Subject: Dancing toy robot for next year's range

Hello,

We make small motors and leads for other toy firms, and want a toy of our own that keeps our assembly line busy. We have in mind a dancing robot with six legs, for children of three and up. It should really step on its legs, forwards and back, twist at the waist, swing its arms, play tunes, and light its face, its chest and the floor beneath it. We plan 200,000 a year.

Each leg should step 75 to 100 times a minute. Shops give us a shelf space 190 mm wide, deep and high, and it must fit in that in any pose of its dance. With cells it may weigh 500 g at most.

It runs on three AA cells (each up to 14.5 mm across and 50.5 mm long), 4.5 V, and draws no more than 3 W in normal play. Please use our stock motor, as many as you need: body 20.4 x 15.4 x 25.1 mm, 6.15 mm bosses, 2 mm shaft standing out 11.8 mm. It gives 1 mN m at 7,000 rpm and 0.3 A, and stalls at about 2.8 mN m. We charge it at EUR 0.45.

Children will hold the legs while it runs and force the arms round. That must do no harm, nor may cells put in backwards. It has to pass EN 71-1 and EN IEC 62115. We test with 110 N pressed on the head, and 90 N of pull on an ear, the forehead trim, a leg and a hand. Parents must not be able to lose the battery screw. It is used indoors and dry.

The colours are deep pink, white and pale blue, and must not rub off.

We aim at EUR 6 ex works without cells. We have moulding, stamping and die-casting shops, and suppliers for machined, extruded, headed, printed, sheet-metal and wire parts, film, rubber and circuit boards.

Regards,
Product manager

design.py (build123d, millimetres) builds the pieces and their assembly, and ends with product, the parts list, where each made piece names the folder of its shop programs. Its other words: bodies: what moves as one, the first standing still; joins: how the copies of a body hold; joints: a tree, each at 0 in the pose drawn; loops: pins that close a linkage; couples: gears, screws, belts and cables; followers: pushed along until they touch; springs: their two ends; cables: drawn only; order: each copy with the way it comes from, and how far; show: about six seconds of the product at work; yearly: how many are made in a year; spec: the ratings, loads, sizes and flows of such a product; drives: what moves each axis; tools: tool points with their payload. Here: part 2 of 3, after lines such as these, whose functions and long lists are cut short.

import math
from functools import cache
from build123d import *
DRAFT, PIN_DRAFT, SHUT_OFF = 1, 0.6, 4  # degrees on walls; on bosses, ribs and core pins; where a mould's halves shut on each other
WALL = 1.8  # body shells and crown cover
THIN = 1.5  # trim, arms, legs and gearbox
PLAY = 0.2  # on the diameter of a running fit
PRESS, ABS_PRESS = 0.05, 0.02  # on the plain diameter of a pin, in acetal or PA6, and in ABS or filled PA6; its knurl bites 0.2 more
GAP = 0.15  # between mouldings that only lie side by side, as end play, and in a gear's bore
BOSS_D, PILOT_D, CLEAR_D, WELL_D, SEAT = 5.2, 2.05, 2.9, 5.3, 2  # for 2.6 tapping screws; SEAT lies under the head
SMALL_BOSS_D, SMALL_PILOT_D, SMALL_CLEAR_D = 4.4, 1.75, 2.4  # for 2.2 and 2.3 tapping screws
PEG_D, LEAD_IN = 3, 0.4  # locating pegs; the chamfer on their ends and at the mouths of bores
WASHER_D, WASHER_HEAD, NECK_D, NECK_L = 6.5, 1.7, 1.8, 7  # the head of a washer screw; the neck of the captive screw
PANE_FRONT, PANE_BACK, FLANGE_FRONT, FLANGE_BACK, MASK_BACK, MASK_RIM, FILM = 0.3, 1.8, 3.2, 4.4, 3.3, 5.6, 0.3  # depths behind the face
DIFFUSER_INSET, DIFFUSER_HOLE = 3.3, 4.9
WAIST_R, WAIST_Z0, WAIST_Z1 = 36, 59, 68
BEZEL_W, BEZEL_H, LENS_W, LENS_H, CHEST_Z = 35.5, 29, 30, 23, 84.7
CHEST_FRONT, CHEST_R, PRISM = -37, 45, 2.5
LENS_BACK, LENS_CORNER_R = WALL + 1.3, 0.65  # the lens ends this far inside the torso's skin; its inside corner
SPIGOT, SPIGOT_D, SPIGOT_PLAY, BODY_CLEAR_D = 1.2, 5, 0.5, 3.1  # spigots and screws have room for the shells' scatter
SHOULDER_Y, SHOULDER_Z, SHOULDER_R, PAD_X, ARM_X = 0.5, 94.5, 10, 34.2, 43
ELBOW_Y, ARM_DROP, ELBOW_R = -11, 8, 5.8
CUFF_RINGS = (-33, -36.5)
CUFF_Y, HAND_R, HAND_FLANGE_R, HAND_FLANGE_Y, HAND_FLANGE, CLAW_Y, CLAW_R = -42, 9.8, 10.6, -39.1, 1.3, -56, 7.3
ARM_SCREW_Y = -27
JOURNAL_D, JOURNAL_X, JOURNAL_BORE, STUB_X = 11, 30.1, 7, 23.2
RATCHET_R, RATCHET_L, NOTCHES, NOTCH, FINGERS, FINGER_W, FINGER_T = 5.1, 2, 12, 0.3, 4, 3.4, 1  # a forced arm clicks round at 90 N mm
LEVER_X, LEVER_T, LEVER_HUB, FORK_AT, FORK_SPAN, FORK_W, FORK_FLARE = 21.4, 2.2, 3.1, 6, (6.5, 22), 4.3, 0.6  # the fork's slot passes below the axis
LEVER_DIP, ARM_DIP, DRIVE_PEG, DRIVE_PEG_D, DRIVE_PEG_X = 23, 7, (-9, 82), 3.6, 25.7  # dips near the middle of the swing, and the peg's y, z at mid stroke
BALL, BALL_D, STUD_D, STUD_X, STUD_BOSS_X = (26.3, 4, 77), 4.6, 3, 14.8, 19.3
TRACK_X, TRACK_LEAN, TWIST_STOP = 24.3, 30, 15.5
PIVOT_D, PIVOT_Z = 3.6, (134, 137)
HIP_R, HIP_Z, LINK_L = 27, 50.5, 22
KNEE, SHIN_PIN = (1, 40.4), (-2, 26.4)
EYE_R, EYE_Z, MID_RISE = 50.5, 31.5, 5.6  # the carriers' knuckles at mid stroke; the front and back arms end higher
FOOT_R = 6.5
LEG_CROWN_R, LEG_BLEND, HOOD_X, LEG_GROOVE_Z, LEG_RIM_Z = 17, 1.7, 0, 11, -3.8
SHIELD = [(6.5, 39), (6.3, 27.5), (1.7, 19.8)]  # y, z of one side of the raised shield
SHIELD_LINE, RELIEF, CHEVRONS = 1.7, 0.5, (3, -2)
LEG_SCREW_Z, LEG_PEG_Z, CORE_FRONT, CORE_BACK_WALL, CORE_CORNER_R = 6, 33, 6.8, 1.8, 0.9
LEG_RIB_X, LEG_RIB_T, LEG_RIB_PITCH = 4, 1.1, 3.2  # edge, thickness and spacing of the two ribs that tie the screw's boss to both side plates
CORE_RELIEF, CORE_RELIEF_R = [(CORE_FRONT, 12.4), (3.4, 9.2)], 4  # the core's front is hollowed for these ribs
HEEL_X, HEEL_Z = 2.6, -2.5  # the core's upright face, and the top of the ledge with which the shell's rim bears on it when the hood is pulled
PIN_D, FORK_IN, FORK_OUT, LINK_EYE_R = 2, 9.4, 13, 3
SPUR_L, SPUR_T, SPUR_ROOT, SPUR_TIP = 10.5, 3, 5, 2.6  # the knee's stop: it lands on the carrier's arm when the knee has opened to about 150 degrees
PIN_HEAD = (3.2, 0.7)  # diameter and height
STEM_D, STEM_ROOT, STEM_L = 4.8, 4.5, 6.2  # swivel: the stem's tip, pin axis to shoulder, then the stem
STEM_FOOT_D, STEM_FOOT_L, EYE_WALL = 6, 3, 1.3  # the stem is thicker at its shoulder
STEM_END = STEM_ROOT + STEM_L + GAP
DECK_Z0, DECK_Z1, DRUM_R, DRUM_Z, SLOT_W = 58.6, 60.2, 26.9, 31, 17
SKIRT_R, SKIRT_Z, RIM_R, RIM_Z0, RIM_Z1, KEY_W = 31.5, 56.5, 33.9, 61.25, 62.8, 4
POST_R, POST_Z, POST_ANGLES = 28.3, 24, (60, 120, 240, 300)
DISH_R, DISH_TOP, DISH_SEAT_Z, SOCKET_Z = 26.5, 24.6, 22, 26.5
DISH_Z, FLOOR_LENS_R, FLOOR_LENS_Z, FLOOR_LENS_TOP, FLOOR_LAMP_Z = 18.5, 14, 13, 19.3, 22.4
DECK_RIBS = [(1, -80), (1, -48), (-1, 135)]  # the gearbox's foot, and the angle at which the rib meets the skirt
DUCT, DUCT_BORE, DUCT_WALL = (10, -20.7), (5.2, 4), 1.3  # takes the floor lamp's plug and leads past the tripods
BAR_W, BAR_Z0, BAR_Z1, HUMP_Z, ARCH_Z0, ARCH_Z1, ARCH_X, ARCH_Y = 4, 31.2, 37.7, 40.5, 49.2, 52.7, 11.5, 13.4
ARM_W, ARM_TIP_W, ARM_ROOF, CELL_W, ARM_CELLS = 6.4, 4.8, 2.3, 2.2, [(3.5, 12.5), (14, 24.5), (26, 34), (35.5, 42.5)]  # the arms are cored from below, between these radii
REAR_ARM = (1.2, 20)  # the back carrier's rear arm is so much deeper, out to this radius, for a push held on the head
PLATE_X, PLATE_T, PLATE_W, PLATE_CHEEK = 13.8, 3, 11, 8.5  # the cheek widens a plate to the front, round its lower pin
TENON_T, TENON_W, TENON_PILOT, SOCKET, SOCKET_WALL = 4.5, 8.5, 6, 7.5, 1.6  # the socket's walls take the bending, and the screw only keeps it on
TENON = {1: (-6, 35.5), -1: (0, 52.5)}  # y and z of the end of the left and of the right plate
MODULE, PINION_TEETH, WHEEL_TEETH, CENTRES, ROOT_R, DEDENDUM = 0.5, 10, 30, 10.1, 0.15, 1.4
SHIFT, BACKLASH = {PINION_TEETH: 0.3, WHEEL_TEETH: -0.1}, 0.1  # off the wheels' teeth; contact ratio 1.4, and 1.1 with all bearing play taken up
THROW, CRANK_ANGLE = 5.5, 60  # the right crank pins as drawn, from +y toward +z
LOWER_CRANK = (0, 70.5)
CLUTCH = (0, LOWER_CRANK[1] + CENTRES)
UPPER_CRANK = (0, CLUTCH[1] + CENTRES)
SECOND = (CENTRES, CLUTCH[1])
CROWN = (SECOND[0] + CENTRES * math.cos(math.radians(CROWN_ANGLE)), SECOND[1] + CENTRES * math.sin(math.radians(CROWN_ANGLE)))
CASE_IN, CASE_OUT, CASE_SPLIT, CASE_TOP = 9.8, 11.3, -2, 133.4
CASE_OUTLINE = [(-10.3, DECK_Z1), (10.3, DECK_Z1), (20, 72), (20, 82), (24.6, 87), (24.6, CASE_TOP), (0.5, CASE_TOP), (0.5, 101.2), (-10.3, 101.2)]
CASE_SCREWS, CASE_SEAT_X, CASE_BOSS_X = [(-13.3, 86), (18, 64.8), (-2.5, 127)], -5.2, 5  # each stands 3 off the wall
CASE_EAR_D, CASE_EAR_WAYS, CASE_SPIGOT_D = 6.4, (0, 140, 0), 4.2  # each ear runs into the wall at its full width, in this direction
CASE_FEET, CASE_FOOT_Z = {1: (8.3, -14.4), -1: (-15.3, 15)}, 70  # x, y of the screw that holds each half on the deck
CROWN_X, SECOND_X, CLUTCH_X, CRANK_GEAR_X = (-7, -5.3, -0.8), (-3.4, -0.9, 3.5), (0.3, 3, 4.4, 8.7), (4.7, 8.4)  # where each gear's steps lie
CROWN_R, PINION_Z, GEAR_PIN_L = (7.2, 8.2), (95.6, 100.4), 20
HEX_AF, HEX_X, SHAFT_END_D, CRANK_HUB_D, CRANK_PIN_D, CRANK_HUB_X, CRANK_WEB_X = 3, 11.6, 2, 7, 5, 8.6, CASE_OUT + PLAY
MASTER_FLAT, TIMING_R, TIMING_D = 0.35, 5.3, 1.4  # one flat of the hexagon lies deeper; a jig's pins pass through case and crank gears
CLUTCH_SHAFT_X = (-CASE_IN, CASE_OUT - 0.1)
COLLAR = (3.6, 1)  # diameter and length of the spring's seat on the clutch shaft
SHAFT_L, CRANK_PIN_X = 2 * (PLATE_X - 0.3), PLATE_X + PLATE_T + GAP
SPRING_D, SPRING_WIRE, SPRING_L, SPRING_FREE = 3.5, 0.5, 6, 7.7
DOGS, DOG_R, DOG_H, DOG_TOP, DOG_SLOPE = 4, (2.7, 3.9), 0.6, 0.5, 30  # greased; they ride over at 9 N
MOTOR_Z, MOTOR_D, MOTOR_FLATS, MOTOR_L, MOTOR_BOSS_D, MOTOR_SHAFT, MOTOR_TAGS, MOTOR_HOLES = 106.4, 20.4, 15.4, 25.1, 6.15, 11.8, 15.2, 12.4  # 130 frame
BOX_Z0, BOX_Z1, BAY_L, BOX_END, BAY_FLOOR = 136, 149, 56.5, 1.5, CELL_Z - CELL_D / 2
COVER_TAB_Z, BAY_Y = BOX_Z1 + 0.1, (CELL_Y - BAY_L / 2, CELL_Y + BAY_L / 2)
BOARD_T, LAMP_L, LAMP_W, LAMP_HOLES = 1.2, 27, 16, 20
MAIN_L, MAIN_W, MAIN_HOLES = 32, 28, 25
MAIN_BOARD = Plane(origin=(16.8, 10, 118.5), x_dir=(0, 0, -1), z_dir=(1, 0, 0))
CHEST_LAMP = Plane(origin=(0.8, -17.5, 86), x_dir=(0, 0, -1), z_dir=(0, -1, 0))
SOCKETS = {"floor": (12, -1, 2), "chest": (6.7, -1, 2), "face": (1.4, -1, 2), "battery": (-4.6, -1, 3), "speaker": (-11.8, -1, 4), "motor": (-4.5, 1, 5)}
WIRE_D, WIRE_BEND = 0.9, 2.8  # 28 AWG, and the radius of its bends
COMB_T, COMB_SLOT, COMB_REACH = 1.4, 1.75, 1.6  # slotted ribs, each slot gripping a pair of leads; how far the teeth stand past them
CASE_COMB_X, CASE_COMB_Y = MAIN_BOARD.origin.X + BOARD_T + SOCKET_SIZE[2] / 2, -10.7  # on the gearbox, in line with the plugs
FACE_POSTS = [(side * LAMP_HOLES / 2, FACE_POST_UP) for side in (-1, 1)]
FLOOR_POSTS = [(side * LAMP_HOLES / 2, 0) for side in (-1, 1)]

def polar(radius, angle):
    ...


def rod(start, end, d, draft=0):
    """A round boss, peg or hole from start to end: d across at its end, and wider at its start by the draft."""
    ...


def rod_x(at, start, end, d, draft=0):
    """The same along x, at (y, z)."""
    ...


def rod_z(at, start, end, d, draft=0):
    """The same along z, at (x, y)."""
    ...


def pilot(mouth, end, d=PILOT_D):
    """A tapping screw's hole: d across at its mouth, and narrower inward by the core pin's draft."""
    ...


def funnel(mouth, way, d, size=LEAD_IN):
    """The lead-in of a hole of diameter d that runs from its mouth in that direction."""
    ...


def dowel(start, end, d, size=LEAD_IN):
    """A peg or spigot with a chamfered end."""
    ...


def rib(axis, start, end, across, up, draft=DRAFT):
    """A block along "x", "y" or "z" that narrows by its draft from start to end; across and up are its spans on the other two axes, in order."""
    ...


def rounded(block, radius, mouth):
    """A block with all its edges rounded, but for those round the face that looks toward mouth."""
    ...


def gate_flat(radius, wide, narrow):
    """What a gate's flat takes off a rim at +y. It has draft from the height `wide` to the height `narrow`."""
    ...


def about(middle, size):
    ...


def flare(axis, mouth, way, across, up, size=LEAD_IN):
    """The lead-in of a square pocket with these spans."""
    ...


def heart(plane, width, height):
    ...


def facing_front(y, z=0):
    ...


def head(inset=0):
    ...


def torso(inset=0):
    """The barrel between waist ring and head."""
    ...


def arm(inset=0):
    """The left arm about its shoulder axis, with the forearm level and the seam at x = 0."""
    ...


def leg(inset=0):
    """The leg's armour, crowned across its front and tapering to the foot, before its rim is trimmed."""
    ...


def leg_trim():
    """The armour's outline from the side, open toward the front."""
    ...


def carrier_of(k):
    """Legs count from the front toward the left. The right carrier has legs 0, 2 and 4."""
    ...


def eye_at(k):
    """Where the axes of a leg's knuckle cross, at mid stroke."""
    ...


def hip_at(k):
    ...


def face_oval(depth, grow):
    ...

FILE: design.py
def make_diffuser():
    with BuildPart() as part:
        with BuildSketch():
            add(Face(face_oval(0, -DIFFUSER_INSET)))
            with Locations(FACE_POSTS):
                Circle(DIFFUSER_HOLE / 2, mode=Mode.SUBTRACT)
        extrude(amount=FILM)
    return part.part


# Chest

def chest_barrel(inset):
    """The upright cylinder on which the fronts of bezel and lens lie."""
    return rod_z((0, CHEST_FRONT + CHEST_R), 60, 110, 2 * (CHEST_R - inset))


def chest_heart(width, height):
    """A heart along y that widens toward the back."""
    return Solid.make_loft([heart(facing_front(-39, CHEST_Z), width - 0.6, height - 0.6), heart(facing_front(-24, CHEST_Z), width, height)])


def make_chest_bezel():
    with BuildPart() as part:
        add(chest_heart(BEZEL_W + 0.4, BEZEL_H + 0.4))
        add(chest_barrel(0), mode=Mode.INTERSECT)
        add([chest_heart(LENS_W + 0.1, LENS_H + 0.1), torso(), head(-0.1)], mode=Mode.SUBTRACT)
    return part.part


def make_chest_lens():
    with BuildPart() as room:
        add(chest_heart(LENS_W - 2.6, LENS_H - 2.8))
        add(chest_barrel(1.2), mode=Mode.INTERSECT)
        fillet(faces().filter_by(GeomType.CYLINDER).edges(), LENS_CORNER_R)
        inside = Face(heart(Plane.XY, LENS_W - 4.5, LENS_H - 4.7))
        prisms = []
        for spot in GridLocations(PRISM, PRISM, 10, 9):
            x, up, _ = spot.position
            if inside.is_inside((x, up, 0)):
                turn = Pos(0, CHEST_FRONT + CHEST_R, CHEST_Z + up) * Rot(0, 0, math.degrees(x / CHEST_R)) * Pos(0, 1.1 - CHEST_R, 0)
                prisms.append(turn * Solid.make_loft([Wire.make_rect(PRISM - 0.1, PRISM - 0.1, Plane.XZ), Vertex(0, 1.1, 0)], ruled=True))
        add(prisms, mode=Mode.SUBTRACT)
    with BuildPart() as part:
        add(rib("y", -20, -32, about(0, LENS_W + 4), about(CHEST_Z + 3, 8)) & torso(WALL + 0.1))  # wings behind the shells
        add(chest_heart(LENS_W, LENS_H) & chest_barrel(-0.1))
        add([room.part, torso(LENS_BACK)], mode=Mode.SUBTRACT)
    return part.part


# Arms

def cuff():
    """The bore at the wrist with the groove for the hand's flange."""
    lip, back = HAND_FLANGE_Y - HAND_FLANGE, HAND_FLANGE_Y
    with BuildPart() as part:
        with BuildSketch():
            Polygon((0, CUFF_Y - 3), (HAND_R + 0.1, CUFF_Y - 3), (HAND_R + 0.1, lip - 0.15), (HAND_FLANGE_R + 0.1, lip - 0.03), (HAND_FLANGE_R + 0.1, back + 0.03),
                    (HAND_R - 0.6, back + 0.23), (HAND_R - 0.6, back + 3), (0, back + 3), align=None)
        revolve(axis=Axis.Y)
    return Pos(0, 0, -ARM_DROP) * Rot(0, 50, 0) * part.part


def arm_well():
    return rod_x((ARM_SCREW_Y, -ARM_DROP), -14, -SEAT, WELL_D, PIN_DRAFT)


def vees(count, depth, start, end):
    """Right-angled wedges that point at the axis z and reach so far into the ratchet's drum."""
    tip, back = RATCHET_R - depth, RATCHET_R + 0.4
    section = Face(Wire.make_polygon([(tip, -0.1, start), (back, tip - back - 0.1, start), (back, back - tip + 0.1, start), (tip, 0.1, start)]))
    return [Solid.extrude(section, (0, 0, end - start)).rotate(Axis.Z, 360 * k / count) for k in range(count)]


def journal():
    """What the arm carries into the body: journal, notched drum, and a stub for the lever's screw. z is the robot's x"""
    with BuildPart() as part:
        add([rod_z((0, 0), JOURNAL_X, JOURNAL_X - RATCHET_L, 2 * RATCHET_R - 0.25, 4), rod_z((0, 0), JOURNAL_X, STUB_X, STEM_D - 0.1, PIN_DRAFT)])
        add(vees(NOTCHES, NOTCH + 0.03, STUB_X, JOURNAL_X), mode=Mode.SUBTRACT)
        add(rod_z((0, 0), PAD_X + 0.3, JOURNAL_X, JOURNAL_D - 0.1, PIN_DRAFT))
        add(pilot((0, 0, STUB_X), (0, 0, STUB_X + 5.5), SMALL_PILOT_D), mode=Mode.SUBTRACT)
    return Plane(origin=(-ARM_X, 0, 0), x_dir=(0, *polar(1, LEVER_DIP - ARM_DIP)), z_dir=(1, 0, 0)).location * part.part


def arm_half(outer):
    """The outer or the inner half of the left arm."""
    way, screw, inner = (1 if outer else -1), (ARM_SCREW_Y, -ARM_DROP), PAD_X + 0.3 - ARM_X
    with BuildPart() as room:
        add(arm(THIN))
        add(rib("x", 14 * way, -way, (CUFF_Y - 5, HAND_FLANGE_Y + 1.7), about(-ARM_DROP, 30)), mode=Mode.SUBTRACT)
        add(cuff())
        add([rod_x(screw, 14 * way, 0, BOSS_D if outer else WELL_D + 2.6, PIN_DRAFT), rod_x((0, 0), 9 * way, 0, JOURNAL_BORE + (0.2 if outer else 3), PIN_DRAFT)], mode=Mode.SUBTRACT)
        if not outer:
            add([Rot(turn, 0, 0) * rib("x", inner, -1.5, about(0, 2 * SHOULDER_R), about(0, 1.1), PIN_DRAFT) for turn in (80, 170)], mode=Mode.SUBTRACT)  # ribs
        add(rib("x", 12 * way, (HAND_FLANGE_R - 0.6) * way, (CUFF_Y + 0.5, HAND_FLANGE_Y + 1), about(-ARM_DROP, 2.8)), mode=Mode.SUBTRACT)  # key for the hand
    with BuildPart() as part:
        add(arm())
        add(room.part, mode=Mode.SUBTRACT)
        for y in CUFF_RINGS:
            add(Solid.make_torus(12.85, 0.6, facing_front(y, -ARM_DROP)).rotate(Axis((0, 0, -ARM_DROP), (0, 1, 0)), 50), mode=Mode.SUBTRACT)
        split(bisect_by=Plane.YZ, keep=Keep.TOP if outer else Keep.BOTTOM)
        if outer:
            add(rod_x((0, 0), 0, -3, JOURNAL_BORE))
            add([pilot((0, *screw), (10.2, *screw)), pilot((-3, 0, 0), (4.4, 0, 0), JOURNAL_BORE - 2.4)], mode=Mode.SUBTRACT)
        else:
            add(journal())
            add([pilot((0, 0, 0), (JOURNAL_X - ARM_X, 0, 0), JOURNAL_BORE + PLAY), arm_well(), rod_x(screw, 1, -3, CLEAR_D)], mode=Mode.SUBTRACT)
    return part.part


def make_left_arm_outer():
    return arm_half(True)


def make_left_arm_inner():
    return arm_half(False)


def make_right_arm_outer():
    return mirror(arm_half(True), Plane.YZ)


def make_right_arm_inner():
    return mirror(arm_half(False), Plane.YZ)


def make_hand():
    """Along z from the back of its flange."""
    palm, boss, tip = HAND_FLANGE_Y - CUFF_Y + 2, HAND_FLANGE_Y - CUFF_Y + 7, HAND_FLANGE_Y - CLAW_Y
    with BuildPart() as part:
        with BuildSketch(Plane.XZ):
            with BuildLine():
                Polyline((0, tip), (0, tip - 2.5), (1, tip - 2.5), (1.15, boss - 2.4), (5.2, boss - 2.4), (5.4, palm - THIN), (HAND_R - THIN, palm - THIN),
                         (HAND_R - THIN + 0.1, 0), (HAND_FLANGE_R, 0), (HAND_FLANGE_R, HAND_FLANGE), (HAND_R, HAND_FLANGE), (HAND_R - 0.1, palm - 0.5), (HAND_R - 0.6, palm),
                         (7.2, palm), (6.8, boss - 0.4), (6.4, boss), (5, boss), (4.6, boss - 0.8), (2.9, boss - 0.8), (2.7, tip - 3.4), (2.3, tip - 3.3), (2.2, tip - 2.2))
                RadiusArc((2.2, tip - 2.2), (0, tip), -2.2)
            make_face()
        revolve(axis=Axis.Z)
        for angle in (30, 150, 270):
            at = polar(CLAW_R, angle)
            claw = rod_z(at, boss, tip, 3.3, 2)
            add([rod_z(at, palm - 0.6, boss + 1.3, 4.2, DRAFT), claw.fillet(1.5, [claw.edges().sort_by(Axis.Z)[-1]])])
        with PolarLocations(HAND_FLANGE_R + 0.3, 2):  # notches that clock it in the cuff
            Box(2, 3, 2 * HAND_FLANGE + 1, mode=Mode.SUBTRACT)
        add(gate_flat(HAND_FLANGE_R, 0, HAND_FLANGE), mode=Mode.SUBTRACT)
    return part.part


def fork_mouth():
    """The flare that leads the walking plate's peg into a lever's slot."""
    near, reach = FORK_SPAN
    with BuildSketch(Plane.XY.offset(LEVER_X), mode=Mode.PRIVATE) as slot:
        with Locations((reach, FORK_AT)):
            SlotCenterToCenter(2 * (reach - near), FORK_W + 2 * FORK_FLARE)
    return extrude(slot.sketch, amount=FORK_FLARE + 0.1, taper=45, mode=Mode.PRIVATE)


def make_left_lever():
    """A fork for the walking plate's peg, and springy fingers that catch in the arm's drum. z runs outward, and x along the fork"""
    (near, reach), half, hub_r, root = FORK_SPAN, FORK_W / 2, RATCHET_R + FINGER_T + 0.6, LEVER_X + LEVER_HUB
    with BuildPart() as part:
        with BuildSketch(Plane.XY.offset(LEVER_X)):
            Polygon((0, -4), (reach, FORK_AT - half - 2), (reach, FORK_AT + half + 2), (near - 3.5, FORK_AT + half + 3.6), (-3, 4), align=None)
            fillet(vertices().group_by(Axis.X)[-1], 1)
            fillet(vertices().sort_by(Axis.Y)[-1], 4)
            with Locations((reach, FORK_AT)):
                SlotCenterToCenter(2 * (reach - near), FORK_W, mode=Mode.SUBTRACT)
        extrude(amount=LEVER_T)
        add(rod_z((0, 0), LEVER_X, root, 2 * hub_r, DRAFT))
        with PolarLocations(0, FINGERS):
            add(rib("z", root, JOURNAL_X, (RATCHET_R + 0.15, RATCHET_R + FINGER_T + 0.25), about(0, FINGER_W), PIN_DRAFT))
        add(vees(FINGERS, NOTCH, root, JOURNAL_X - 0.05))
        add(fork_mouth(), mode=Mode.SUBTRACT)
        add([rod_z((0, 0), LEVER_X, STUB_X + GAP, WASHER_D + 0.4), rod_z((0, 0), LEVER_X, root, STEM_D + GAP)], mode=Mode.SUBTRACT)
    return part.part


def make_right_lever():
    return mirror(make_left_lever(), Plane.XZ)


# Legs

def hood_gap():
    """Where the hood is cut back between the side plates, to let the upper link in."""
    return Solid.make_loft([Wire.make_polygon([(x, -half + 0.25, 40), (x, half - 0.25, 40), (x, half + 1.2, 60), (x, -half - 1.2, 60)]) for x, half in ((-20, 10.9), (HOOD_X, 10))])


def leg_relief(outline):
    """An outline drawn on the leg's front, as a body that runs out through it from inside."""
    return extrude(Plane.YZ.offset(2) * outline, amount=14, dir=(1, 0, 0), mode=Mode.PRIVATE)


def make_leg_shell():
    with BuildSketch() as shield:
        edge = Polygon(*SHIELD, *[(-y, z) for y, z in SHIELD[::-1]], align=None)
        fillet(vertices(), 1)
        add(offset(edge, -SHIELD_LINE, kind=Kind.INTERSECTION, mode=Mode.PRIVATE), mode=Mode.SUBTRACT)
    with BuildSketch() as chevrons:
        with Locations([(0, z) for z in CHEVRONS]):
            Polygon((0, 0), (5.5, 4.9), (4.8, 5.7), (0, 1.5), (-4.8, 5.7), (-5.5, 4.9), align=None)
    with BuildSketch(Plane.XZ) as groove:
        Polygon((-12, LEG_GROOVE_Z - 0.5), (15, LEG_GROOVE_Z - 1.3), (15, LEG_GROOVE_Z + 1.3), (-12, LEG_GROOVE_Z + 0.5), align=None)
    with BuildPart() as room:
        add(leg(THIN + 0.1))
        add([rod_x((0, LEG_SCREW_Z), 12, CORE_BACK_WALL - FOOT_R, BOSS_D - 0.2, PIN_DRAFT), rod_x((0, LEG_PEG_Z), 13, CORE_FRONT, PEG_D + 0.8, DRAFT)], mode=Mode.SUBTRACT)
        add([rib("x", 12, LEG_RIB_X, about(0, 2 * FORK_OUT), about(z, LEG_RIB_T), PIN_DRAFT) for z in about(LEG_SCREW_Z, LEG_RIB_PITCH)], mode=Mode.SUBTRACT)
        add(rib("x", 12, HEEL_X + PLAY / 2, about(0, 2 * FORK_OUT), (-FOOT_R, HEEL_Z), PIN_DRAFT), mode=Mode.SUBTRACT)
    with BuildPart() as part:
        add(leg())
        add(leg_relief(shield.sketch) & leg(-RELIEF).cut(leg(0.7)))
        add(leg_relief(chevrons.sketch).cut(leg(RELIEF)), mode=Mode.SUBTRACT)
        add(extrude(groove.sketch, amount=15, both=True, mode=Mode.PRIVATE).cut(leg(RELIEF + 0.1)), mode=Mode.SUBTRACT)
        add([room.part, hood_gap()], mode=Mode.SUBTRACT)
        add(leg_trim(), mode=Mode.INTERSECT)
        add(dowel((CORE_FRONT, 0, LEG_PEG_Z), (CORE_FRONT - 1.8, 0, LEG_PEG_Z), PEG_D))
        add(pilot((CORE_BACK_WALL - FOOT_R, 0, LEG_SCREW_Z), (8.3, 0, LEG_SCREW_Z)), mode=Mode.SUBTRACT)
    return part.part


def core_channel():
    return rounded(rib("x", -9, CORE_FRONT - 1.8, about(0, FORK_IN + 0.25), (12.3, 50), PIN_DRAFT), CORE_CORNER_R, (-1, 0, 0))


def core_pocket():
    return rounded(rib("x", 9, CORE_BACK_WALL - FOOT_R, about(0, 7.6), (-2.4, 10.8), PIN_DRAFT), CORE_CORNER_R, (1, 0, 0))


def core_blank():
    """The leg's core before it is hollowed."""
    with BuildPart(mode=Mode.PRIVATE) as part:
        with BuildSketch(Plane.XZ):
            with BuildLine():
                RadiusArc((0, -FOOT_R), (-FOOT_R, 0), FOOT_R)
                Polyline((-FOOT_R, 0), (-FOOT_R, SHIN_PIN[1] + 2), (KNEE[0] - 3.5, KNEE[1] + 1))
                ThreePointArc((KNEE[0] - 3.5, KNEE[1] + 1), (KNEE[0] - 0.5, KNEE[1] + 3.6), (KNEE[0] + 3, KNEE[1] + 2))
                Polyline((KNEE[0] + 3, KNEE[1] + 2), (CORE_FRONT, KNEE[1] - 2.5), *CORE_RELIEF, (HEEL_X, HEEL_Z + 0.5), (HEEL_X, LEG_RIM_Z - 0.35), (4.6, LEG_RIM_Z - 0.4))
                RadiusArc((4.6, LEG_RIM_Z - 0.4), (0, -FOOT_R), 5.9)
            make_face()
            fillet(vertices().sort_by_distance(CORE_RELIEF[1])[0], CORE_RELIEF_R)
        extrude(amount=FORK_OUT, both=True)
        plans = [Wire.make_polygon([(0, -half, z), (9, 0.1 - half, z), (9, half - 0.1, z), (0, half, z), (-9, half - 0.1, z), (-9, 0.1 - half, z)])
                 for z, half in ((-8, 4.8), (8, FORK_OUT / 2), (46, FORK_OUT / 2))]
        add(Solid.make_loft(plans, ruled=True), mode=Mode.INTERSECT)
    return part.part


def make_leg_core():
    with BuildPart() as part:
        add(core_blank())
        add([core_channel(), core_pocket(), rod_x((0, LEG_SCREW_Z), -8, 0, CLEAR_D), rod_x((0, LEG_PEG_Z), 4, 8, PEG_D + 0.1)], mode=Mode.SUBTRACT)
        add(core_holes(), mode=Mode.SUBTRACT)
    return part.part


def pin_hole(at, d, width):
    """A link pin's hole along y, at (x, z), through a piece of that width. It has a lead-in on the side that the pin comes from."""
    x, z, mouth = *at, width / 2
    with BuildPart(mode=Mode.PRIVATE) as hole:
        add([rod((x, -mouth - 0.5, z), (x, mouth, z), d), funnel((x, mouth, z), (0, -1, 0), d, 0.3), rod((x, mouth, z), (x, FORK_OUT / 2 + 1.5, z), d + 0.6)])
    return hole.part.solid()


def core_holes():
    return [pin_hole(at, PIN_D - ABS_PRESS, FORK_OUT) for at in (KNEE, SHIN_PIN)]


def link_holes():
    return [pin_hole((0, 0), PIN_D - PRESS, FORK_OUT), pin_hole((LINK_L, 0), PIN_D + PLAY, FORK_IN - 0.4)]


def swivel_hole():
    return pin_hole((0, 0), PIN_D + PLAY, FORK_IN - 0.3)


def stem_bore(shoulder, way):
    """The stepped bore in which a swivel's stem turns, greased, from its shoulder upward (1) or downward (-1)."""
    x, y, z = shoulder
    return [rod_z((x, y), z, z + way * (STEM_FOOT_L + PLAY), STEM_FOOT_D + PLAY), rod_z((x, y), z, z + way * (STEM_L + 1), STEM_D + PLAY),
            funnel(shoulder, (0, 0, way), STEM_FOOT_D + PLAY, 0.3)]


def make_upper_link():
    """Forked at the hip, with a tongue at the knee. Its back dips under the leg's hood; a spur below the knee keeps a forced leg from going over centre."""
    r, tongue = LINK_EYE_R, FORK_IN - 0.4
    with BuildPart() as part:
        with BuildSketch(Plane.XZ):
            Polygon((0, r), (0, -r), (LINK_L, -r), (LINK_L, 0.8), (9, 0.8), align=None)
            with Locations((0, 0), (LINK_L, 0)):
                Circle(r)
        extrude(amount=FORK_OUT / 2, both=True)
        with BuildSketch():
            Polygon((7, FORK_OUT / 2), (11, tongue / 2), (LINK_L + 4, tongue / 2), (LINK_L + 4, 8), (7, 8), align=None)
            mirror(about=Plane.XZ)
            Rectangle(9.6, FORK_IN)
        extrude(amount=r + 1, both=True, mode=Mode.SUBTRACT)
        add(rib("z", -r, -0.9, (6.6, LINK_L - 3.6), about(0, tongue - 3.4)), mode=Mode.SUBTRACT)
        with BuildSketch(Plane.XZ, mode=Mode.PRIVATE) as spur:
            Polygon((LINK_L - SPUR_ROOT / 2, -r / 2), (LINK_L - SPUR_TIP / 2, -SPUR_L), (LINK_L + SPUR_TIP / 2, -SPUR_L), (LINK_L + SPUR_ROOT / 2, -r / 2), align=None)
            fillet(vertices().group_by(Axis.Y)[0], 1)
        add(extrude(spur.sketch, amount=SPUR_T, both=True, mode=Mode.PRIVATE) & rib("z", -r / 2, -SPUR_L - 1, about(LINK_L, 3 * r), about(0, SPUR_T), PIN_DRAFT))
        add(link_holes(), mode=Mode.SUBTRACT)
    return part.part


def make_swivel():
    """Hip swivel and knuckle: a barrel on the link pin, and a stem that turns in the deck or in a carrier's eye."""
    top = STEM_END
    with BuildPart() as part:
        Cylinder(LINK_EYE_R - 0.3, FORK_IN - 0.3, rotation=(90, 0, 0))
        chamfer(edges().filter_by(GeomType.CIRCLE), 0.3)
        with BuildSketch(Plane.XZ):
            tip, foot, collar, step = STEM_D / 2, STEM_FOOT_D / 2, STEM_FOOT_D / 2 + 0.8, STEM_ROOT + STEM_FOOT_L
            Polygon((0, 0), (tip, 0), (foot, STEM_ROOT - 1.4), (collar, STEM_ROOT - 1.2), (collar, STEM_ROOT), (foot, STEM_ROOT), (foot, step - 0.3), (foot - 0.3, step),
                    (tip, step), (tip, top - 0.3), (tip - 0.3, top), (0, top), align=None)
        revolve(axis=Axis.Z)
        add([swivel_hole(), rod_z((0, 0), top, STEM_ROOT - 1.2, SMALL_PILOT_D)], mode=Mode.SUBTRACT)
    return part.part


def make_link_pin():
    with BuildPart() as part:
        add(rod_z((0, 0), -FORK_OUT, 0, PIN_D))
        chamfer(edges().sort_by(Axis.Z)[0], 0.3)
        add(rod_z((0, 0), 0, PIN_HEAD[1], PIN_HEAD[0]))
        fillet(edges().sort_by(Axis.Z)[-1], 0.3)
    return part.part


# Base

def tenon_at(side):
    return side * (PLATE_X + TENON_T / 2), TENON[side][0]


def stop_notch():
    with BuildSketch(mode=Mode.PRIVATE) as notch:
        corners = [Vector(r, side * KEY_W / 2).rotate(Axis.Z, side * TWIST_STOP) for side, r in ((-1, SKIRT_R), (-1, WAIST_R + 2), (1, WAIST_R + 2), (1, SKIRT_R))]
        Polygon(*corners, align=None)
        Circle(SKIRT_R + 0.2, mode=Mode.SUBTRACT)
    return notch.sketch


def duct_bore():
    return rib("z", DRUM_Z, DECK_Z1, *(about(at, size) for at, size in zip(DUCT, DUCT_BORE)), 0.55)

def make_base_drum():
    hips, shoulder = [(hip_at(k).X, hip_at(k).Y) for k in range(6)], HIP_Z + STEM_ROOT
    with BuildPart() as part:
        with BuildSketch(Plane.XZ):
            Polygon((0, DECK_Z0), (DRUM_R - 2.2, DECK_Z0), (DRUM_R - 1.8, DRUM_Z), (DRUM_R - 0.4, DRUM_Z), (DRUM_R, DECK_Z0), (SKIRT_R - 1.5, DECK_Z0), (SKIRT_R - 1.4, SKIRT_Z),
                    (SKIRT_R - 0.1, SKIRT_Z), (SKIRT_R, RIM_Z0), (RIM_R, RIM_Z0), (RIM_R, RIM_Z1), (SKIRT_R - 0.9, RIM_Z1), (SKIRT_R - 1, DECK_Z1), (0, DECK_Z1), align=None)
        revolve(axis=Axis.Z)
        add([Rot(0, 0, 60 * k) * rib("z", DRUM_Z - 1, SKIRT_Z - 0.5, about(0, SLOT_W + 0.6), (-SKIRT_R + 2, -20), 0.7) for k in range(6)], mode=Mode.SUBTRACT)
        add(rib("z", DRUM_Z - 1, SKIRT_Z - 0.5, about(0, 2 * DRUM_R), (ARCH_Y, ARCH_Y + THROW + BAR_W / 2 + 1), 0.7), mode=Mode.SUBTRACT)  # for the front tripod's arms
        add([rod_z(at, DECK_Z0 + 1, end, STEM_FOOT_D + PLAY + 2 * EYE_WALL, PIN_DRAFT) for at in hips for end in (shoulder, shoulder + STEM_L)])
        add([rod_z(polar(POST_R, a), DECK_Z0, POST_Z, BOSS_D, PIN_DRAFT) for a in POST_ANGLES])
        add([rod_z(at, DECK_Z1, CASE_FOOT_Z, BOSS_D, PIN_DRAFT) for at in CASE_FEET.values()])
        for side, angle in DECK_RIBS:  # from the gearbox's feet to the skirt
            foot, end = Vector(CASE_FEET[side]), Vector(polar(SKIRT_R - 0.6, angle))
            add(Plane(origin=foot, x_dir=end - foot).location * rib("z", DECK_Z1 - 0.1, RIM_Z1 - 0.1, (0, (end - foot).length), about(0, THIN + 0.1)))
        add([step for at in hips for step in stem_bore((*at, shoulder), 1)], mode=Mode.SUBTRACT)
        with BuildSketch(Plane.XY.offset(DECK_Z0)):
            with Locations(DUCT):
                RectangleRounded(*(size + 2 * DUCT_WALL for size in DUCT_BORE), DUCT_WALL)
        extrude(amount=DECK_Z0 - DRUM_Z, dir=(0, 0, -1), taper=0.55)
        add(duct_bore(), mode=Mode.SUBTRACT)
        add([pilot((*polar(POST_R, a), POST_Z), (*polar(POST_R, a), POST_Z + 12)) for a in POST_ANGLES], mode=Mode.SUBTRACT)
        add([rod_z(polar(POST_R, a), RIM_Z1, POST_Z + 14, 2.8, PIN_DRAFT) for a in POST_ANGLES], mode=Mode.SUBTRACT)  # cored from above
        add([pilot((*at, CASE_FOOT_Z), (*at, DECK_Z1)) for at in CASE_FEET.values()], mode=Mode.SUBTRACT)
        with BuildSketch(Plane.XY.offset(DECK_Z0 - 0.01)):  # ways for the walking plates, and the notches that end the waist's twist
            with Locations((tenon_at(1)[0] - 0.3, -3.8)):
                RectangleRounded(6.6, 25.4, 1.2)
            with Locations(tenon_at(-1)):
                RectangleRounded(TENON_T + 2 * SOCKET_WALL + 1.2, TENON_W + 2 * (SOCKET_WALL + THROW) + 1.2, 2.8)
            with PolarLocations(0, 2):
                add(stop_notch())
        extrude(amount=5, mode=Mode.SUBTRACT)
        add(gate_flat(RIM_R, RIM_Z0, RIM_Z1), mode=Mode.SUBTRACT)
    return part.part


def make_base_dish():
    with BuildPart() as part:
        with BuildSketch(Plane.XZ):
            Polygon((FLOOR_LENS_R + 1.5, DISH_Z), (DISH_R - 0.1, DISH_TOP - 1.8), (DISH_R, DISH_TOP), (DISH_R - 1.4, DISH_TOP), (DISH_R - 1.6, DISH_TOP - 0.8),
                    (FLOOR_LENS_R + 1.2, DISH_Z + 1.6), (FLOOR_LENS_R + 0.4, DISH_Z + 1.6), (FLOOR_LENS_R + 0.3, FLOOR_LAMP_Z), (FLOOR_LENS_R - 1.3, FLOOR_LAMP_Z),
                    (FLOOR_LENS_R - 1.4, FLOOR_LENS_TOP), (FLOOR_LENS_R + 0.1, FLOOR_LENS_TOP), (FLOOR_LENS_R + 0.1, DISH_Z), align=None)
        revolve(axis=Axis.Z)
        for angle in POST_ANGLES:
            at = polar(POST_R, angle)
            add(rod_z(at, SOCKET_Z, DISH_SEAT_Z, BOSS_D + 2.6, DRAFT))
            add([rod_z(at, POST_Z + 3, POST_Z, BOSS_D + 0.2), rod_z(at, DISH_Z, POST_Z, CLEAR_D)], mode=Mode.SUBTRACT)
    return part.part


def floor_lens_dome(inset):
    """Sixteen facets round, in three rings."""
    rings = [(FLOOR_LENS_R, FLOOR_LENS_TOP), (FLOOR_LENS_R - 0.6, DISH_Z - 0.8), (10.5, FLOOR_LENS_Z + 2.3), (6.5, FLOOR_LENS_Z + 0.7), (2.5, FLOOR_LENS_Z)]
    if inset:
        rings = [(r - inset, z + 0.5) for r, z in rings[:1]] + [(r - inset / 2, z + inset) for r, z in rings[2:]]
    return Solid.make_loft([Wire.make_polygon([(*polar(r, 22.5 * k), z) for k in range(16)]) for r, z in rings], ruled=True)


def make_floor_lens():
    with BuildPart() as room:
        add(floor_lens_dome(1.4))
        add([rod_z(at, FLOOR_LENS_Z, FLOOR_LAMP_Z, SMALL_BOSS_D, PIN_DRAFT) for at in FLOOR_POSTS], mode=Mode.SUBTRACT)
    with BuildPart() as part:
        add(floor_lens_dome(0))
        add(room.part, mode=Mode.SUBTRACT)
        add(gate_flat(FLOOR_LENS_R, FLOOR_LENS_TOP, FLOOR_LENS_Z), mode=Mode.SUBTRACT)
        add([rod_z(at, FLOOR_LENS_TOP, FLOOR_LAMP_Z, SMALL_BOSS_D - 0.2, PIN_DRAFT) for at in FLOOR_POSTS])
        add([pilot((*at, FLOOR_LAMP_Z), (*at, DISH_Z - 1.9), SMALL_PILOT_D) for at in FLOOR_POSTS], mode=Mode.SUBTRACT)
    return part.part


def arm_section(side, k):
    """Underside and top of a carrier's arm as (radius, z), from the middle out to its eye."""
    top = eye_at(k).Z - STEM_ROOT
    under = [(20, BAR_Z0), (33, BAR_Z0), (EYE_R - 5.5, top - STEM_L), (EYE_R + 30, top - STEM_L)]
    over = [(32, HUMP_Z), (EYE_R - 4.4, top), (EYE_R + 30, top)]
    if side > 0:
        deeper, reach = REAR_ARM
        root = [(0, BAR_Z0 - deeper), (reach, BAR_Z0 - deeper), (reach + 2, BAR_Z0)] if k == 3 else [(0, BAR_Z0)]
        return [*root, *under[1:]], [(0, BAR_Z1), (23, BAR_Z1), (26, HUMP_Z), *over]
    if k:
        return [(0, ARCH_Z0), (12, ARCH_Z0), *under], [(0, ARCH_Z1), (18, ARCH_Z1), (22.3, HUMP_Z), *over]
    return [(0, ARCH_Z0), (12.4, ARCH_Z0), (23.6, BAR_Z0), *under[1:]], [(0, ARCH_Z1), (16.6, ARCH_Z1), (19, 45.9), (23.6, HUMP_Z), *over]  # between the other tripod and the hip


def arm_blade(start):
    """The broad part of a carrier's arm, along x from that radius to the eye, before it is cut to its height."""
    plan = [(start, ARM_W / 2), (ARM_CELLS[-1][0], ARM_W / 2), (EYE_R, ARM_TIP_W / 2)]
    return Solid.make_loft([Wire.make_polygon([(r - grow, half + grow, z) for r, half in plan] + [(r - grow, -half - grow, z) for r, half in plan[::-1]])
                            for z, grow in ((20, -0.13), (54, 0.22))], ruled=True)


def about_z(section, k, inset=0):
    """The ring that has this section of (radius, z), less an inset; its seam lies opposite leg k."""
    outline = Wire.make_polygon([(r, 0, z) for r, z in section])
    return Solid.revolve(Face(outline.offset_2d(-inset, kind=Kind.INTERSECTION) if inset else outline), 360, Axis.Z).rotate(Axis.Z, 60 * k + 90)


def tripod(side):
    """A carrier's three arms, at mid stroke. Each ends in an eye for a knuckle; a web joins them in the middle."""
    (x, y), rear = tenon_at(side), ARCH_Y + BAR_W
    floor, top = (BAR_Z0, BAR_Z1) if side > 0 else (ARCH_Z0, ARCH_Z1)
    with BuildPart() as part:
        with BuildSketch(Plane.XY.offset(top)):
            if side > 0:
                Polygon((0, 0), (x - 3, -5.5), (x - 3, -0.9), (1, 4), align=None)
            else:
                Polygon((x, -4.8), (-3, -15), (3, -15), (ARCH_X, -4.8), (ARCH_X, ARCH_Y), (4, rear), (-4, rear), (-ARCH_X, ARCH_Y), (x, 6), align=None)
        extrude(amount=top - floor, dir=(0, 0, -1), taper=DRAFT)
        for k in range(6):
            if carrier_of(k) != side:
                continue
            eye, (under, over) = eye_at(k), arm_section(side, k)
            outward, bent = Rot(0, 0, 60 * k - 90), side < 0 and k > 0
            bar = outward * arm_blade(ARM_CELLS[2][0] - THIN if bent else -1)
            if bent:  # round the left plate
                way = Wire.make_polygon([(0, 0), *((math.copysign(x, eye.X), ARCH_Y) for x in (7, ARCH_Y * math.sqrt(3)))], close=False)
                bar = bar.fuse(Solid.make_loft([Pos(0, 0, z) * way.offset_2d(BAR_W / 2 + grow) for z, grow in ((20, -0.13), (54, 0.22))], ruled=True))
            add(bar & about_z(under + over[::-1], k))
            below_top = about_z([(0, 15), (over[-1][0], 15), *over[::-1]], k, ARM_ROOF)
            cells = ARM_CELLS[2:] if bent else ARM_CELLS[1:] if side < 0 else ARM_CELLS if k != 1 else [(ARM_CELLS[0][0], 11), (22.3, ARM_CELLS[2][1]), ARM_CELLS[3]]  # none under the socket
            add([(outward * rib("z", 22, 54, span, about(0, CELL_W + 0.2), PIN_DRAFT)) & below_top for span in cells], mode=Mode.SUBTRACT)
            add(rod_z((eye.X, eye.Y), over[-1][1], under[-1][1], STEM_FOOT_D + PLAY + 2 * EYE_WALL - 0.1, PIN_DRAFT))
            add(stem_bore((eye.X, eye.Y, over[-1][1]), -1), mode=Mode.SUBTRACT)
        lumps = [(0, 0)] if side > 0 else [(7, ARCH_Y - 0.5), (-7, ARCH_Y - 0.5)]
        add([pilot((*at, top), (*at, top - 4), 2) for at in lumps], mode=Mode.SUBTRACT)  # cored where arms and web meet
        end = TENON[side][1]
        with BuildSketch(Plane.XY.offset(top)) as socket:  # for the walking plate
            with Locations((x, y)):
                RectangleRounded(TENON_T + 2 * SOCKET_WALL + 0.1, TENON_W + 2 * SOCKET_WALL + 0.1, 2.2)
        extrude(amount=end + SOCKET - top, taper=PIN_DRAFT)
        extrude(socket.sketch, amount=top - floor, dir=(0, 0, -1), taper=PIN_DRAFT)
        mouth = about(x, TENON_T + 0.18), about(y, TENON_W + 0.18)
        add([rib("z", end + SOCKET, end, *mouth, 0.55), flare("z", end + SOCKET, -1, *mouth, 0.3),
             rod_z((x, y), floor - 1, end - SEAT, SMALL_BOSS_D + 0.3), rod_z((x, y), floor, end, SMALL_CLEAR_D)], mode=Mode.SUBTRACT)
    return part.part


def make_back_tripod():
    return tripod(1)


def make_front_tripod():
    return tripod(-1)


def walking_plate(side):
    """Drawn on the left at mid stroke: it hangs on both crank pins, carries a tripod and works a shoulder lever"""
    (y, z), peg = TENON[side], DRIVE_PEG
    shank, half, pin, knee = z + SOCKET, TENON_W / 2, LOWER_CRANK[1], DECK_Z1 + 0.8
    front = [(-PLATE_CHEEK, pin + 2), (y - half, pin - 3)] if side > 0 else [(-PLATE_CHEEK, pin + 2), (-PLATE_CHEEK, pin - 3), (y - half, knee)]
    with BuildPart() as part:
        with BuildSketch(Plane.YZ.offset(PLATE_X)):
            with Locations(CLUTCH):
                SlotCenterToCenter(2 * CENTRES, PLATE_W, rotation=90)
        extrude(amount=TENON_T, taper=PIN_DRAFT)
        with BuildSketch(Plane.YZ.offset(PLATE_X)):
            Polygon((y - half, shank), (y + half, shank), (y + half, knee), (PLATE_W / 2 - 0.3, pin - 1), (0, pin + 9), (0.5 - PLATE_W / 2, pin + 9), *front, align=None)
        extrude(amount=TENON_T, taper=PIN_DRAFT)
        with BuildSketch(Plane.YZ.offset(PLATE_X + PLATE_T)):  # leaves a rim that stiffens it
            with Locations(CLUTCH):
                SlotCenterToCenter(2 * CENTRES, WASHER_D + 0.5, rotation=90)
        extrude(amount=TENON_T, mode=Mode.SUBTRACT)
        with BuildSketch(Plane.YZ.offset(PLATE_X)):
            Polygon((-4, peg[1] + 6), (peg[0], peg[1] + 3), (peg[0], peg[1] - 3), (-4, peg[1] - 6), align=None)
            with Locations(peg):
                Circle(3.2)
        extrude(amount=PLATE_T)
        add([rod_x(at, PLATE_X, PLATE_X + PLATE_T, CRANK_PIN_D + PLAY) for at in (LOWER_CRANK, UPPER_CRANK)], mode=Mode.SUBTRACT)
        add(rib("x", PLATE_X, PLATE_X + TENON_T, about(y, TENON_W), (z, shank + 0.2), PIN_DRAFT))
        add(rod_x(peg, PLATE_X + PLATE_T, DRIVE_PEG_X, DRIVE_PEG_D - 0.1, PIN_DRAFT))
        chamfer(edges().sort_by(Axis.X)[-1], 0.7)
        if side > 0:
            with BuildSketch(Plane.XY.offset(shank + 0.5)):  # bevel that clears the hip
                with Locations((PLATE_X + TENON_T, y - half)):
                    Rectangle(2.2, 2.2, rotation=45)
            extrude(amount=DECK_Z1 + 2 - shank, mode=Mode.SUBTRACT)
            add(rod_x(BALL[1:], PLATE_X, STUD_BOSS_X, STUD_D + 3.4, DRAFT))
            add(rod_x(BALL[1:], STUD_X, STUD_BOSS_X, STUD_D - ABS_PRESS), mode=Mode.SUBTRACT)
        add(rod_z((PLATE_X + TENON_T / 2, y), z, z + TENON_PILOT, SMALL_PILOT_D), mode=Mode.SUBTRACT)
    return part.part


def make_left_plate():
    return walking_plate(1)


def make_right_plate():
    return mirror(walking_plate(-1), Plane.YZ)


def make_ball_stud():
    """z is the robot's x"""
    with BuildPart() as part:
        add(rod_z((0, 0), STUD_X, BALL[0], STUD_D))
        chamfer(edges().sort_by(Axis.Z)[0], 0.3)
        with Locations((0, 0, BALL[0])):
            Sphere(BALL_D / 2)
    return part.part


# Gearbox

def case_body(side, inset):
    with BuildSketch(Plane.YZ.offset(CASE_SPLIT)) as outline:
        Polygon(*CASE_OUTLINE, align=None)
        if inset:
            offset(amount=-inset, kind=Kind.INTERSECTION)
        fillet(vertices(), 2.4 - inset)
    return extrude(outline.sketch, amount=abs(side * (CASE_OUT - inset) - CASE_SPLIT), dir=(side, 0, 0), taper=0.7, mode=Mode.PRIVATE)


def motor_saddles():
    """The half-round seats of the motor's two bosses, and the notches for its tags."""
    return [rod_z((CASE_SPLIT, CROWN[0]), MOTOR_Z - 3, CASE_TOP + 8, MOTOR_BOSS_D + 0.1),
            *(rod_z((CASE_SPLIT, y), MOTOR_Z + 5, CASE_TOP + 8, 3.4) for y in about(CROWN[0], MOTOR_TAGS))]


def socket_level(name):
    return MAIN_BOARD.origin.Z - SOCKETS[name][0]


def case_comb():
    """It grips the leads in front of the main board's plugs, and takes the pull and the bending off them."""
    levels = sorted(socket_level(name) for name, (_, edge, _) in SOCKETS.items() if edge < 0)
    top = CASE_COMB_X + COMB_REACH
    with BuildPart() as part:
        add(rib("x", CASE_SPLIT, top, about(CASE_COMB_Y, COMB_T + 0.4), (levels[0] - 2.8, levels[-1] + 2.8), PIN_DRAFT))
        add([rib("x", CASE_SPLIT, MAIN_BOARD.origin.X - 1.5, (CASE_COMB_Y, 1.2), about(z + 2, COMB_T + 0.2), PIN_DRAFT) for z in (levels[0], levels[2])])
        add([rib("x", top, CASE_COMB_X - WIRE_D / 2, about(CASE_COMB_Y, 2 * COMB_T), about(z, COMB_SLOT + 0.05), PIN_DRAFT) for z in levels], mode=Mode.SUBTRACT)
    return part.part


def case_ears(side):
    with BuildSketch(Plane.YZ.offset(CASE_SPLIT), mode=Mode.PRIVATE) as ears:
        for at, way in zip(CASE_SCREWS, CASE_EAR_WAYS):
            with Locations(Location(at, way)):
                Circle(CASE_EAR_D / 2)
                Rectangle(4, CASE_EAR_D, align=(Align.MIN, Align.CENTER))
    return extrude(ears.sketch, amount=abs((CASE_BOSS_X if side > 0 else CASE_SEAT_X) - CASE_SPLIT), dir=(side, 0, 0), taper=DRAFT, mode=Mode.PRIVATE)


def timing_holes():
    return [tuple(Vector(at) + Vector(polar(TIMING_R, CRANK_ANGLE + 90)))[:2] for at in (LOWER_CRANK, UPPER_CRANK)]


def case_half(side):
    floor, wall = side * CASE_IN, side * CASE_OUT
    if side > 0:
        ends = {CROWN: CROWN_X[-1] + GAP, SECOND: SECOND_X[-1] + GAP, CLUTCH: CLUTCH_X[-1] + GAP}
    else:
        ends = {CROWN: CROWN_X[0] - GAP, SECOND: CROWN_X[0] - GAP, CLUTCH: CLUTCH_X[0] - SPRING_L - 1.1}
    foot_x, foot_y = CASE_FEET[side]
    with BuildPart() as part:
        add(case_body(side, 0))
        add(case_ears(side))
        if side > 0:
            add([dowel((CASE_SPLIT, *at), (CASE_SPLIT - SPIGOT, *at), CASE_SPIGOT_D, 0.3) for at in CASE_SCREWS])  # they set the halves in line
            add(rib("x", CASE_SPLIT, CASE_OUT - 0.3, (foot_y - 3.2, -9), (CASE_FOOT_Z - 0.1, CASE_FOOT_Z + SEAT + 0.2), PIN_DRAFT))
            add(rib("x", CASE_SPLIT, CASE_BOSS_X - 1, (-2.9, 2.2), (CASE_SCREWS[-1][1] + 2.4, CASE_TOP + 0.1), PIN_DRAFT))  # carries the waist's upper pivot
            pivot = rod_z((0, 0), CASE_TOP - 0.5, PIVOT_Z[1], PIVOT_D)
            add(pivot.chamfer(0.4, None, [pivot.edges().sort_by(Axis.Z)[-1]]))
            for z in about(CHEST_LAMP.origin.Z, LAMP_HOLES):
                add(rib("x", CASE_SPLIT, 3.2, (CHEST_LAMP.origin.Y - 0.03, -9), about(z, SMALL_BOSS_D + 0.1), PIN_DRAFT))
            add([rod_x((MAIN_BOARD.origin.Y, z), CASE_IN, MAIN_BOARD.origin.X, SMALL_BOSS_D, DRAFT) for z in about(MAIN_BOARD.origin.Z, MAIN_HOLES)])
            add(case_comb())
        else:
            add(rib("x", CASE_SPLIT, foot_x - 3.2, (foot_y - 3.3, foot_y + 4.2), (CASE_FOOT_Z - 0.14, CASE_FOOT_Z + SEAT + 0.24), PIN_DRAFT))
        add(case_body(side, THIN), mode=Mode.SUBTRACT)
        add(rib("x", floor, CASE_SPLIT, (1.2, 23.8), (MOTOR_Z - 1.7, MOTOR_Z - 0.05), PIN_DRAFT))  # bulkhead under the motor
        add([rod_x(at, floor, end, 4.4, DRAFT) for at, end in ends.items()])
        if side > 0:
            add([rib("x", floor, CASE_SPLIT + MOTOR_FLATS / 2 + 0.1, about(y, 1.3), (MOTOR_Z + 3, MOTOR_Z + 21)) for y in about(CROWN[0], 9)])
        else:
            add(rod_x(SECOND, ends[SECOND], SECOND_X[0] - GAP, 3.4, PIN_DRAFT))  # reaches past the crown gear to the second gear
        add(motor_saddles(), mode=Mode.SUBTRACT)
        add([rod_x(at, CASE_SPLIT, side * (GEAR_PIN_L / 2 + 0.15), PIN_D + 0.02, PIN_DRAFT) for at in (CROWN, SECOND)], mode=Mode.SUBTRACT)
        add([rod_x(CLUTCH, CASE_SPLIT, wall, PIN_D + GAP), *(rod_x(at, CASE_SPLIT, wall, CRANK_HUB_D + PLAY) for at in (LOWER_CRANK, UPPER_CRANK))], mode=Mode.SUBTRACT)
        add([funnel((end, *at), (side, 0, 0), PIN_D + GAP) for at, end in ends.items() if side > 0 or at != SECOND], mode=Mode.SUBTRACT)
        add([rod_x(at, CASE_SPLIT, wall, TIMING_D) for at in timing_holes()], mode=Mode.SUBTRACT)
        for at in CASE_SCREWS:
            if side > 0:
                add(pilot((CASE_SPLIT - SPIGOT, *at), (CASE_BOSS_X, *at)), mode=Mode.SUBTRACT)
            else:
                add([rod_x(at, CASE_SPLIT, CASE_SEAT_X, CLEAR_D), rod_x(at, CASE_SPLIT, CASE_SPLIT - SPIGOT - 0.1, CASE_SPIGOT_D + 0.1),
                     funnel((CASE_SPLIT, *at), (-1, 0, 0), CASE_SPIGOT_D + 0.1, 0.3)], mode=Mode.SUBTRACT)
        add(rod_z(CASE_FEET[side], CASE_FOOT_Z - 1, CASE_FOOT_Z + 3, CLEAR_D), mode=Mode.SUBTRACT)
        if side > 0:
            add(lamp_pilots(), mode=Mode.SUBTRACT)
            add([pilot((MAIN_BOARD.origin.X, MAIN_BOARD.origin.Y, z), (CASE_IN + 1.1, MAIN_BOARD.origin.Y, z), SMALL_PILOT_D) for z in about(MAIN_BOARD.origin.Z, MAIN_HOLES)], mode=Mode.SUBTRACT)
    return part.part


def lamp_pilots(out=1):
    return [CHEST_LAMP.location * rod_z((x, 0), out, -6, SMALL_PILOT_D) for x in about(0, LAMP_HOLES)]


def make_left_case():
    return case_half(1)


def make_right_case():
    return case_half(-1)


# Gears: z is the robot's x, and a tooth points along x.

def spur(teeth, start, end):
    """Involute teeth of 20 degrees. Pinions are shifted out and wheels in."""
    shift, angle, thinning = SHIFT[teeth], math.radians(20), BACKLASH / MODULE * (teeth == WHEEL_TEETH)
    pitch = MODULE * teeth / 2
    base, root, tip = pitch * math.cos(angle), pitch - MODULE * (DEDENDUM - shift), pitch + MODULE * (1 + shift)

    def half(r):
        roll = math.acos(min(base / r, 1))
        return math.degrees((math.pi / 2 + 2 * shift * math.tan(angle) - thinning) / teeth + math.tan(angle) - angle - math.tan(roll) + roll)

    flank = [(root + up * ROOT_R, half(root) + math.degrees(out * ROOT_R / root)) for up, out in ((0, 1), (0.3, 0.3), (1, 0))]  # the root's fillet
    flank += [(r, half(r)) for r in (base, (base + tip) / 2, tip)]
    edges = []
    for k in range(teeth):
        at = 360 * k / teeth
        rise, fall = ([polar(r, at + way * angle) for r, angle in flank] for way in (-1, 1))
        for points in (rise, fall):
            edges += [Edge.make_three_point_arc(*points[:3]), Edge.make_line(*points[2:4]), Edge.make_three_point_arc(*points[3:])]
        edges += [Edge.make_line(rise[-1], fall[-1]), Edge.make_line(fall[0], polar(root, at + 360 / teeth - flank[0][1]))]
    return Solid.extrude(Face(Wire(edges)).moved(Pos(0, 0, start)), (0, 0, end - start))


def gear_mouth(z, d=PIN_D + GAP, way=1):
    return funnel((0, 0, z), (0, 0, way), d, 0.3)


def make_motor_pinion():
    with BuildPart() as part:
        add(spur(PINION_TEETH, 0, PINION_Z[1] - PINION_Z[0]))
        Hole((PIN_D - PRESS) / 2)
        add(gear_mouth(PINION_Z[1] - PINION_Z[0], PIN_D - PRESS, -1), mode=Mode.SUBTRACT)
    return part.part


def make_crown_gear():
    back, face, end = CROWN_X
    with BuildPart() as part:
        add([rod_z((0, 0), back, face, 2 * CROWN_R[1] + 0.1), spur(PINION_TEETH, face, end)])
        with BuildSketch(Plane.YZ.offset(CROWN_R[0]), mode=Mode.PRIVATE) as tooth:
            Polygon((-0.52, face), (0.52, face), (0.14, face + 1.05), (-0.14, face + 1.05), align=None)
        with PolarLocations(0, WHEEL_TEETH):
            add(Solid.extrude(tooth.face().moved(Plane.YZ.offset(CROWN_R[0]).location), (CROWN_R[1] - CROWN_R[0], 0, 0)))
        Hole((PIN_D + GAP) / 2)
        add(gear_mouth(back), mode=Mode.SUBTRACT)
    return part.part


def make_second_gear():
    wheel, pinion, end = SECOND_X
    with BuildPart() as part:
        add([spur(WHEEL_TEETH, wheel, pinion), spur(PINION_TEETH, pinion, end)])
        Hole((PIN_D + GAP) / 2)
        add(gear_mouth(wheel), mode=Mode.SUBTRACT)
    return part.part


def dogs(grow=0):
    """The clutch's sloping face teeth."""
    z, (inner, outer) = CLUTCH_X[1], DOG_R
    top, foot = DOG_TOP / 2 + grow, DOG_TOP / 2 + grow + (DOG_H + grow) / math.tan(math.radians(DOG_SLOPE))
    section = Face(Wire.make_polygon([(inner - 3 * grow, y, z + up) for y, up in ((-foot, 0), (foot, 0), (top, DOG_H + grow), (-top, DOG_H + grow))]))
    return [Solid.extrude(section, (outer - inner + 20 * grow, 0, 0)).rotate(Axis.Z, 360 * (k + 0.5) / DOGS) for k in range(DOGS)]


def make_clutch_wheel():
    with BuildPart() as part:
        add([spur(WHEEL_TEETH, *CLUTCH_X[:2]), *dogs()])
        Hole((PIN_D + GAP) / 2)
        add(gear_mouth(CLUTCH_X[0], PIN_D), mode=Mode.SUBTRACT)
    return part.part


def make_clutch_pinion():
    _, face, flange, end = CLUTCH_X
    with BuildPart() as part:
        add([rod_z((0, 0), face, flange, 8.4), spur(PINION_TEETH, flange, end)])
        add([*dogs(0.03), gear_mouth(face, PIN_D - PRESS)], mode=Mode.SUBTRACT)
        Hole((PIN_D - PRESS) / 2)
    return part.part


def make_clutch_shaft():
    seat = CLUTCH_X[0] - SPRING_L
    with BuildPart() as part:
        add(rod_z((0, 0), *CLUTCH_SHAFT_X, PIN_D))
        chamfer(edges().filter_by(GeomType.CIRCLE), 0.2)
        add(rod_z((0, 0), seat - COLLAR[1], seat, COLLAR[0]))
    return part.part


def make_clutch_spring():
    with BuildPart() as part:
        add(rod_z((0, 0), 0, SPRING_L, SPRING_D))
        Hole(SPRING_D / 2 - SPRING_WIRE)
    return part.part


def hexagon_corners(across):
    """A hexagon whose flat toward +y lies deeper than the others, so that it fits its hole in one position only."""
    corner, master = across / math.sqrt(3), across / 2 - MASTER_FLAT
    return [(corner, 0), *((way * (corner - master / math.sqrt(3)), master) for way in (1, -1)), *(polar(corner, angle) for angle in (180, 240, 300))]


def hexagon(across, start, end):
    return Solid.extrude(Face(Wire.make_polygon([(*corner, start) for corner in hexagon_corners(across)])), (0, 0, end - start))


def hexagon_hole(mouth, end):
    """With a lead-in on all six flats."""
    steps = ((mouth, 0.6), (mouth + 0.3, 0), (end, 0))
    return Solid.make_loft([Wire.make_polygon([(*corner, z) for corner in hexagon_corners(HEX_AF - PRESS + grow)]) for z, grow in steps], ruled=True)


def make_crank_gear():
    """The hexagon carries the torque. Along the shaft it is shut in between the clutch's flange and a crank."""
    with BuildPart() as part:
        add(spur(WHEEL_TEETH, *CRANK_GEAR_X))
        add([hexagon_hole(*CRANK_GEAR_X), rod_z((0, TIMING_R), *CRANK_GEAR_X, TIMING_D)], mode=Mode.SUBTRACT)
        with BuildSketch(Plane.XY.offset(CRANK_GEAR_X[0])):
            Circle(5.2)
            Circle(3.2, mode=Mode.SUBTRACT)
        extrude(amount=2, mode=Mode.SUBTRACT)
    return part.part


def make_crank_shaft():
    """The hexagon sets the gear and both cranks, these half a turn apart; its shoulders set their end play, and the knurled ends keep them on."""
    with BuildPart() as part:
        add(rod_z((0, 0), *about(0, SHAFT_L), SHAFT_END_D))
        chamfer(edges().filter_by(GeomType.CIRCLE), 0.2)
        add(hexagon(HEX_AF, -HEX_X, HEX_X))
    return part.part


def make_crank():
    with BuildPart() as part:
        with BuildSketch(Plane.XY.offset(CRANK_WEB_X)):
            with Locations((THROW / 2, 0)):
                SlotCenterToCenter(THROW, CRANK_HUB_D + 1.6)
        extrude(amount=PLATE_X - CRANK_WEB_X - 0.1)
        add([rod_z((0, 0), CRANK_HUB_X, CASE_OUT + 1, CRANK_HUB_D), rod_z((THROW, 0), PLATE_X - 1, CRANK_PIN_X, CRANK_PIN_D)])
        chamfer([edges().sort_by(Axis.Z)[k] for k in (0, -1)], 0.3)
        add([Rot(0, 0, 180) * hexagon_hole(CRANK_HUB_X, HEX_X), rod_z((0, 0), HEX_X, PLATE_X, SHAFT_END_D - PRESS), rod_z((THROW, 0), CASE_OUT, CRANK_PIN_X, SMALL_PILOT_D)], mode=Mode.SUBTRACT)
    return part.part


# Battery box and electrics

def bay_end(way):
    """The place of the bay's front (-1) or rear (1) wall: the middle of its inner top edge, with y into the bay."""
    return Pos(0, BAY_Y[way > 0], BOX_Z1) * Rot(0, 0, 180 * (way > 0))
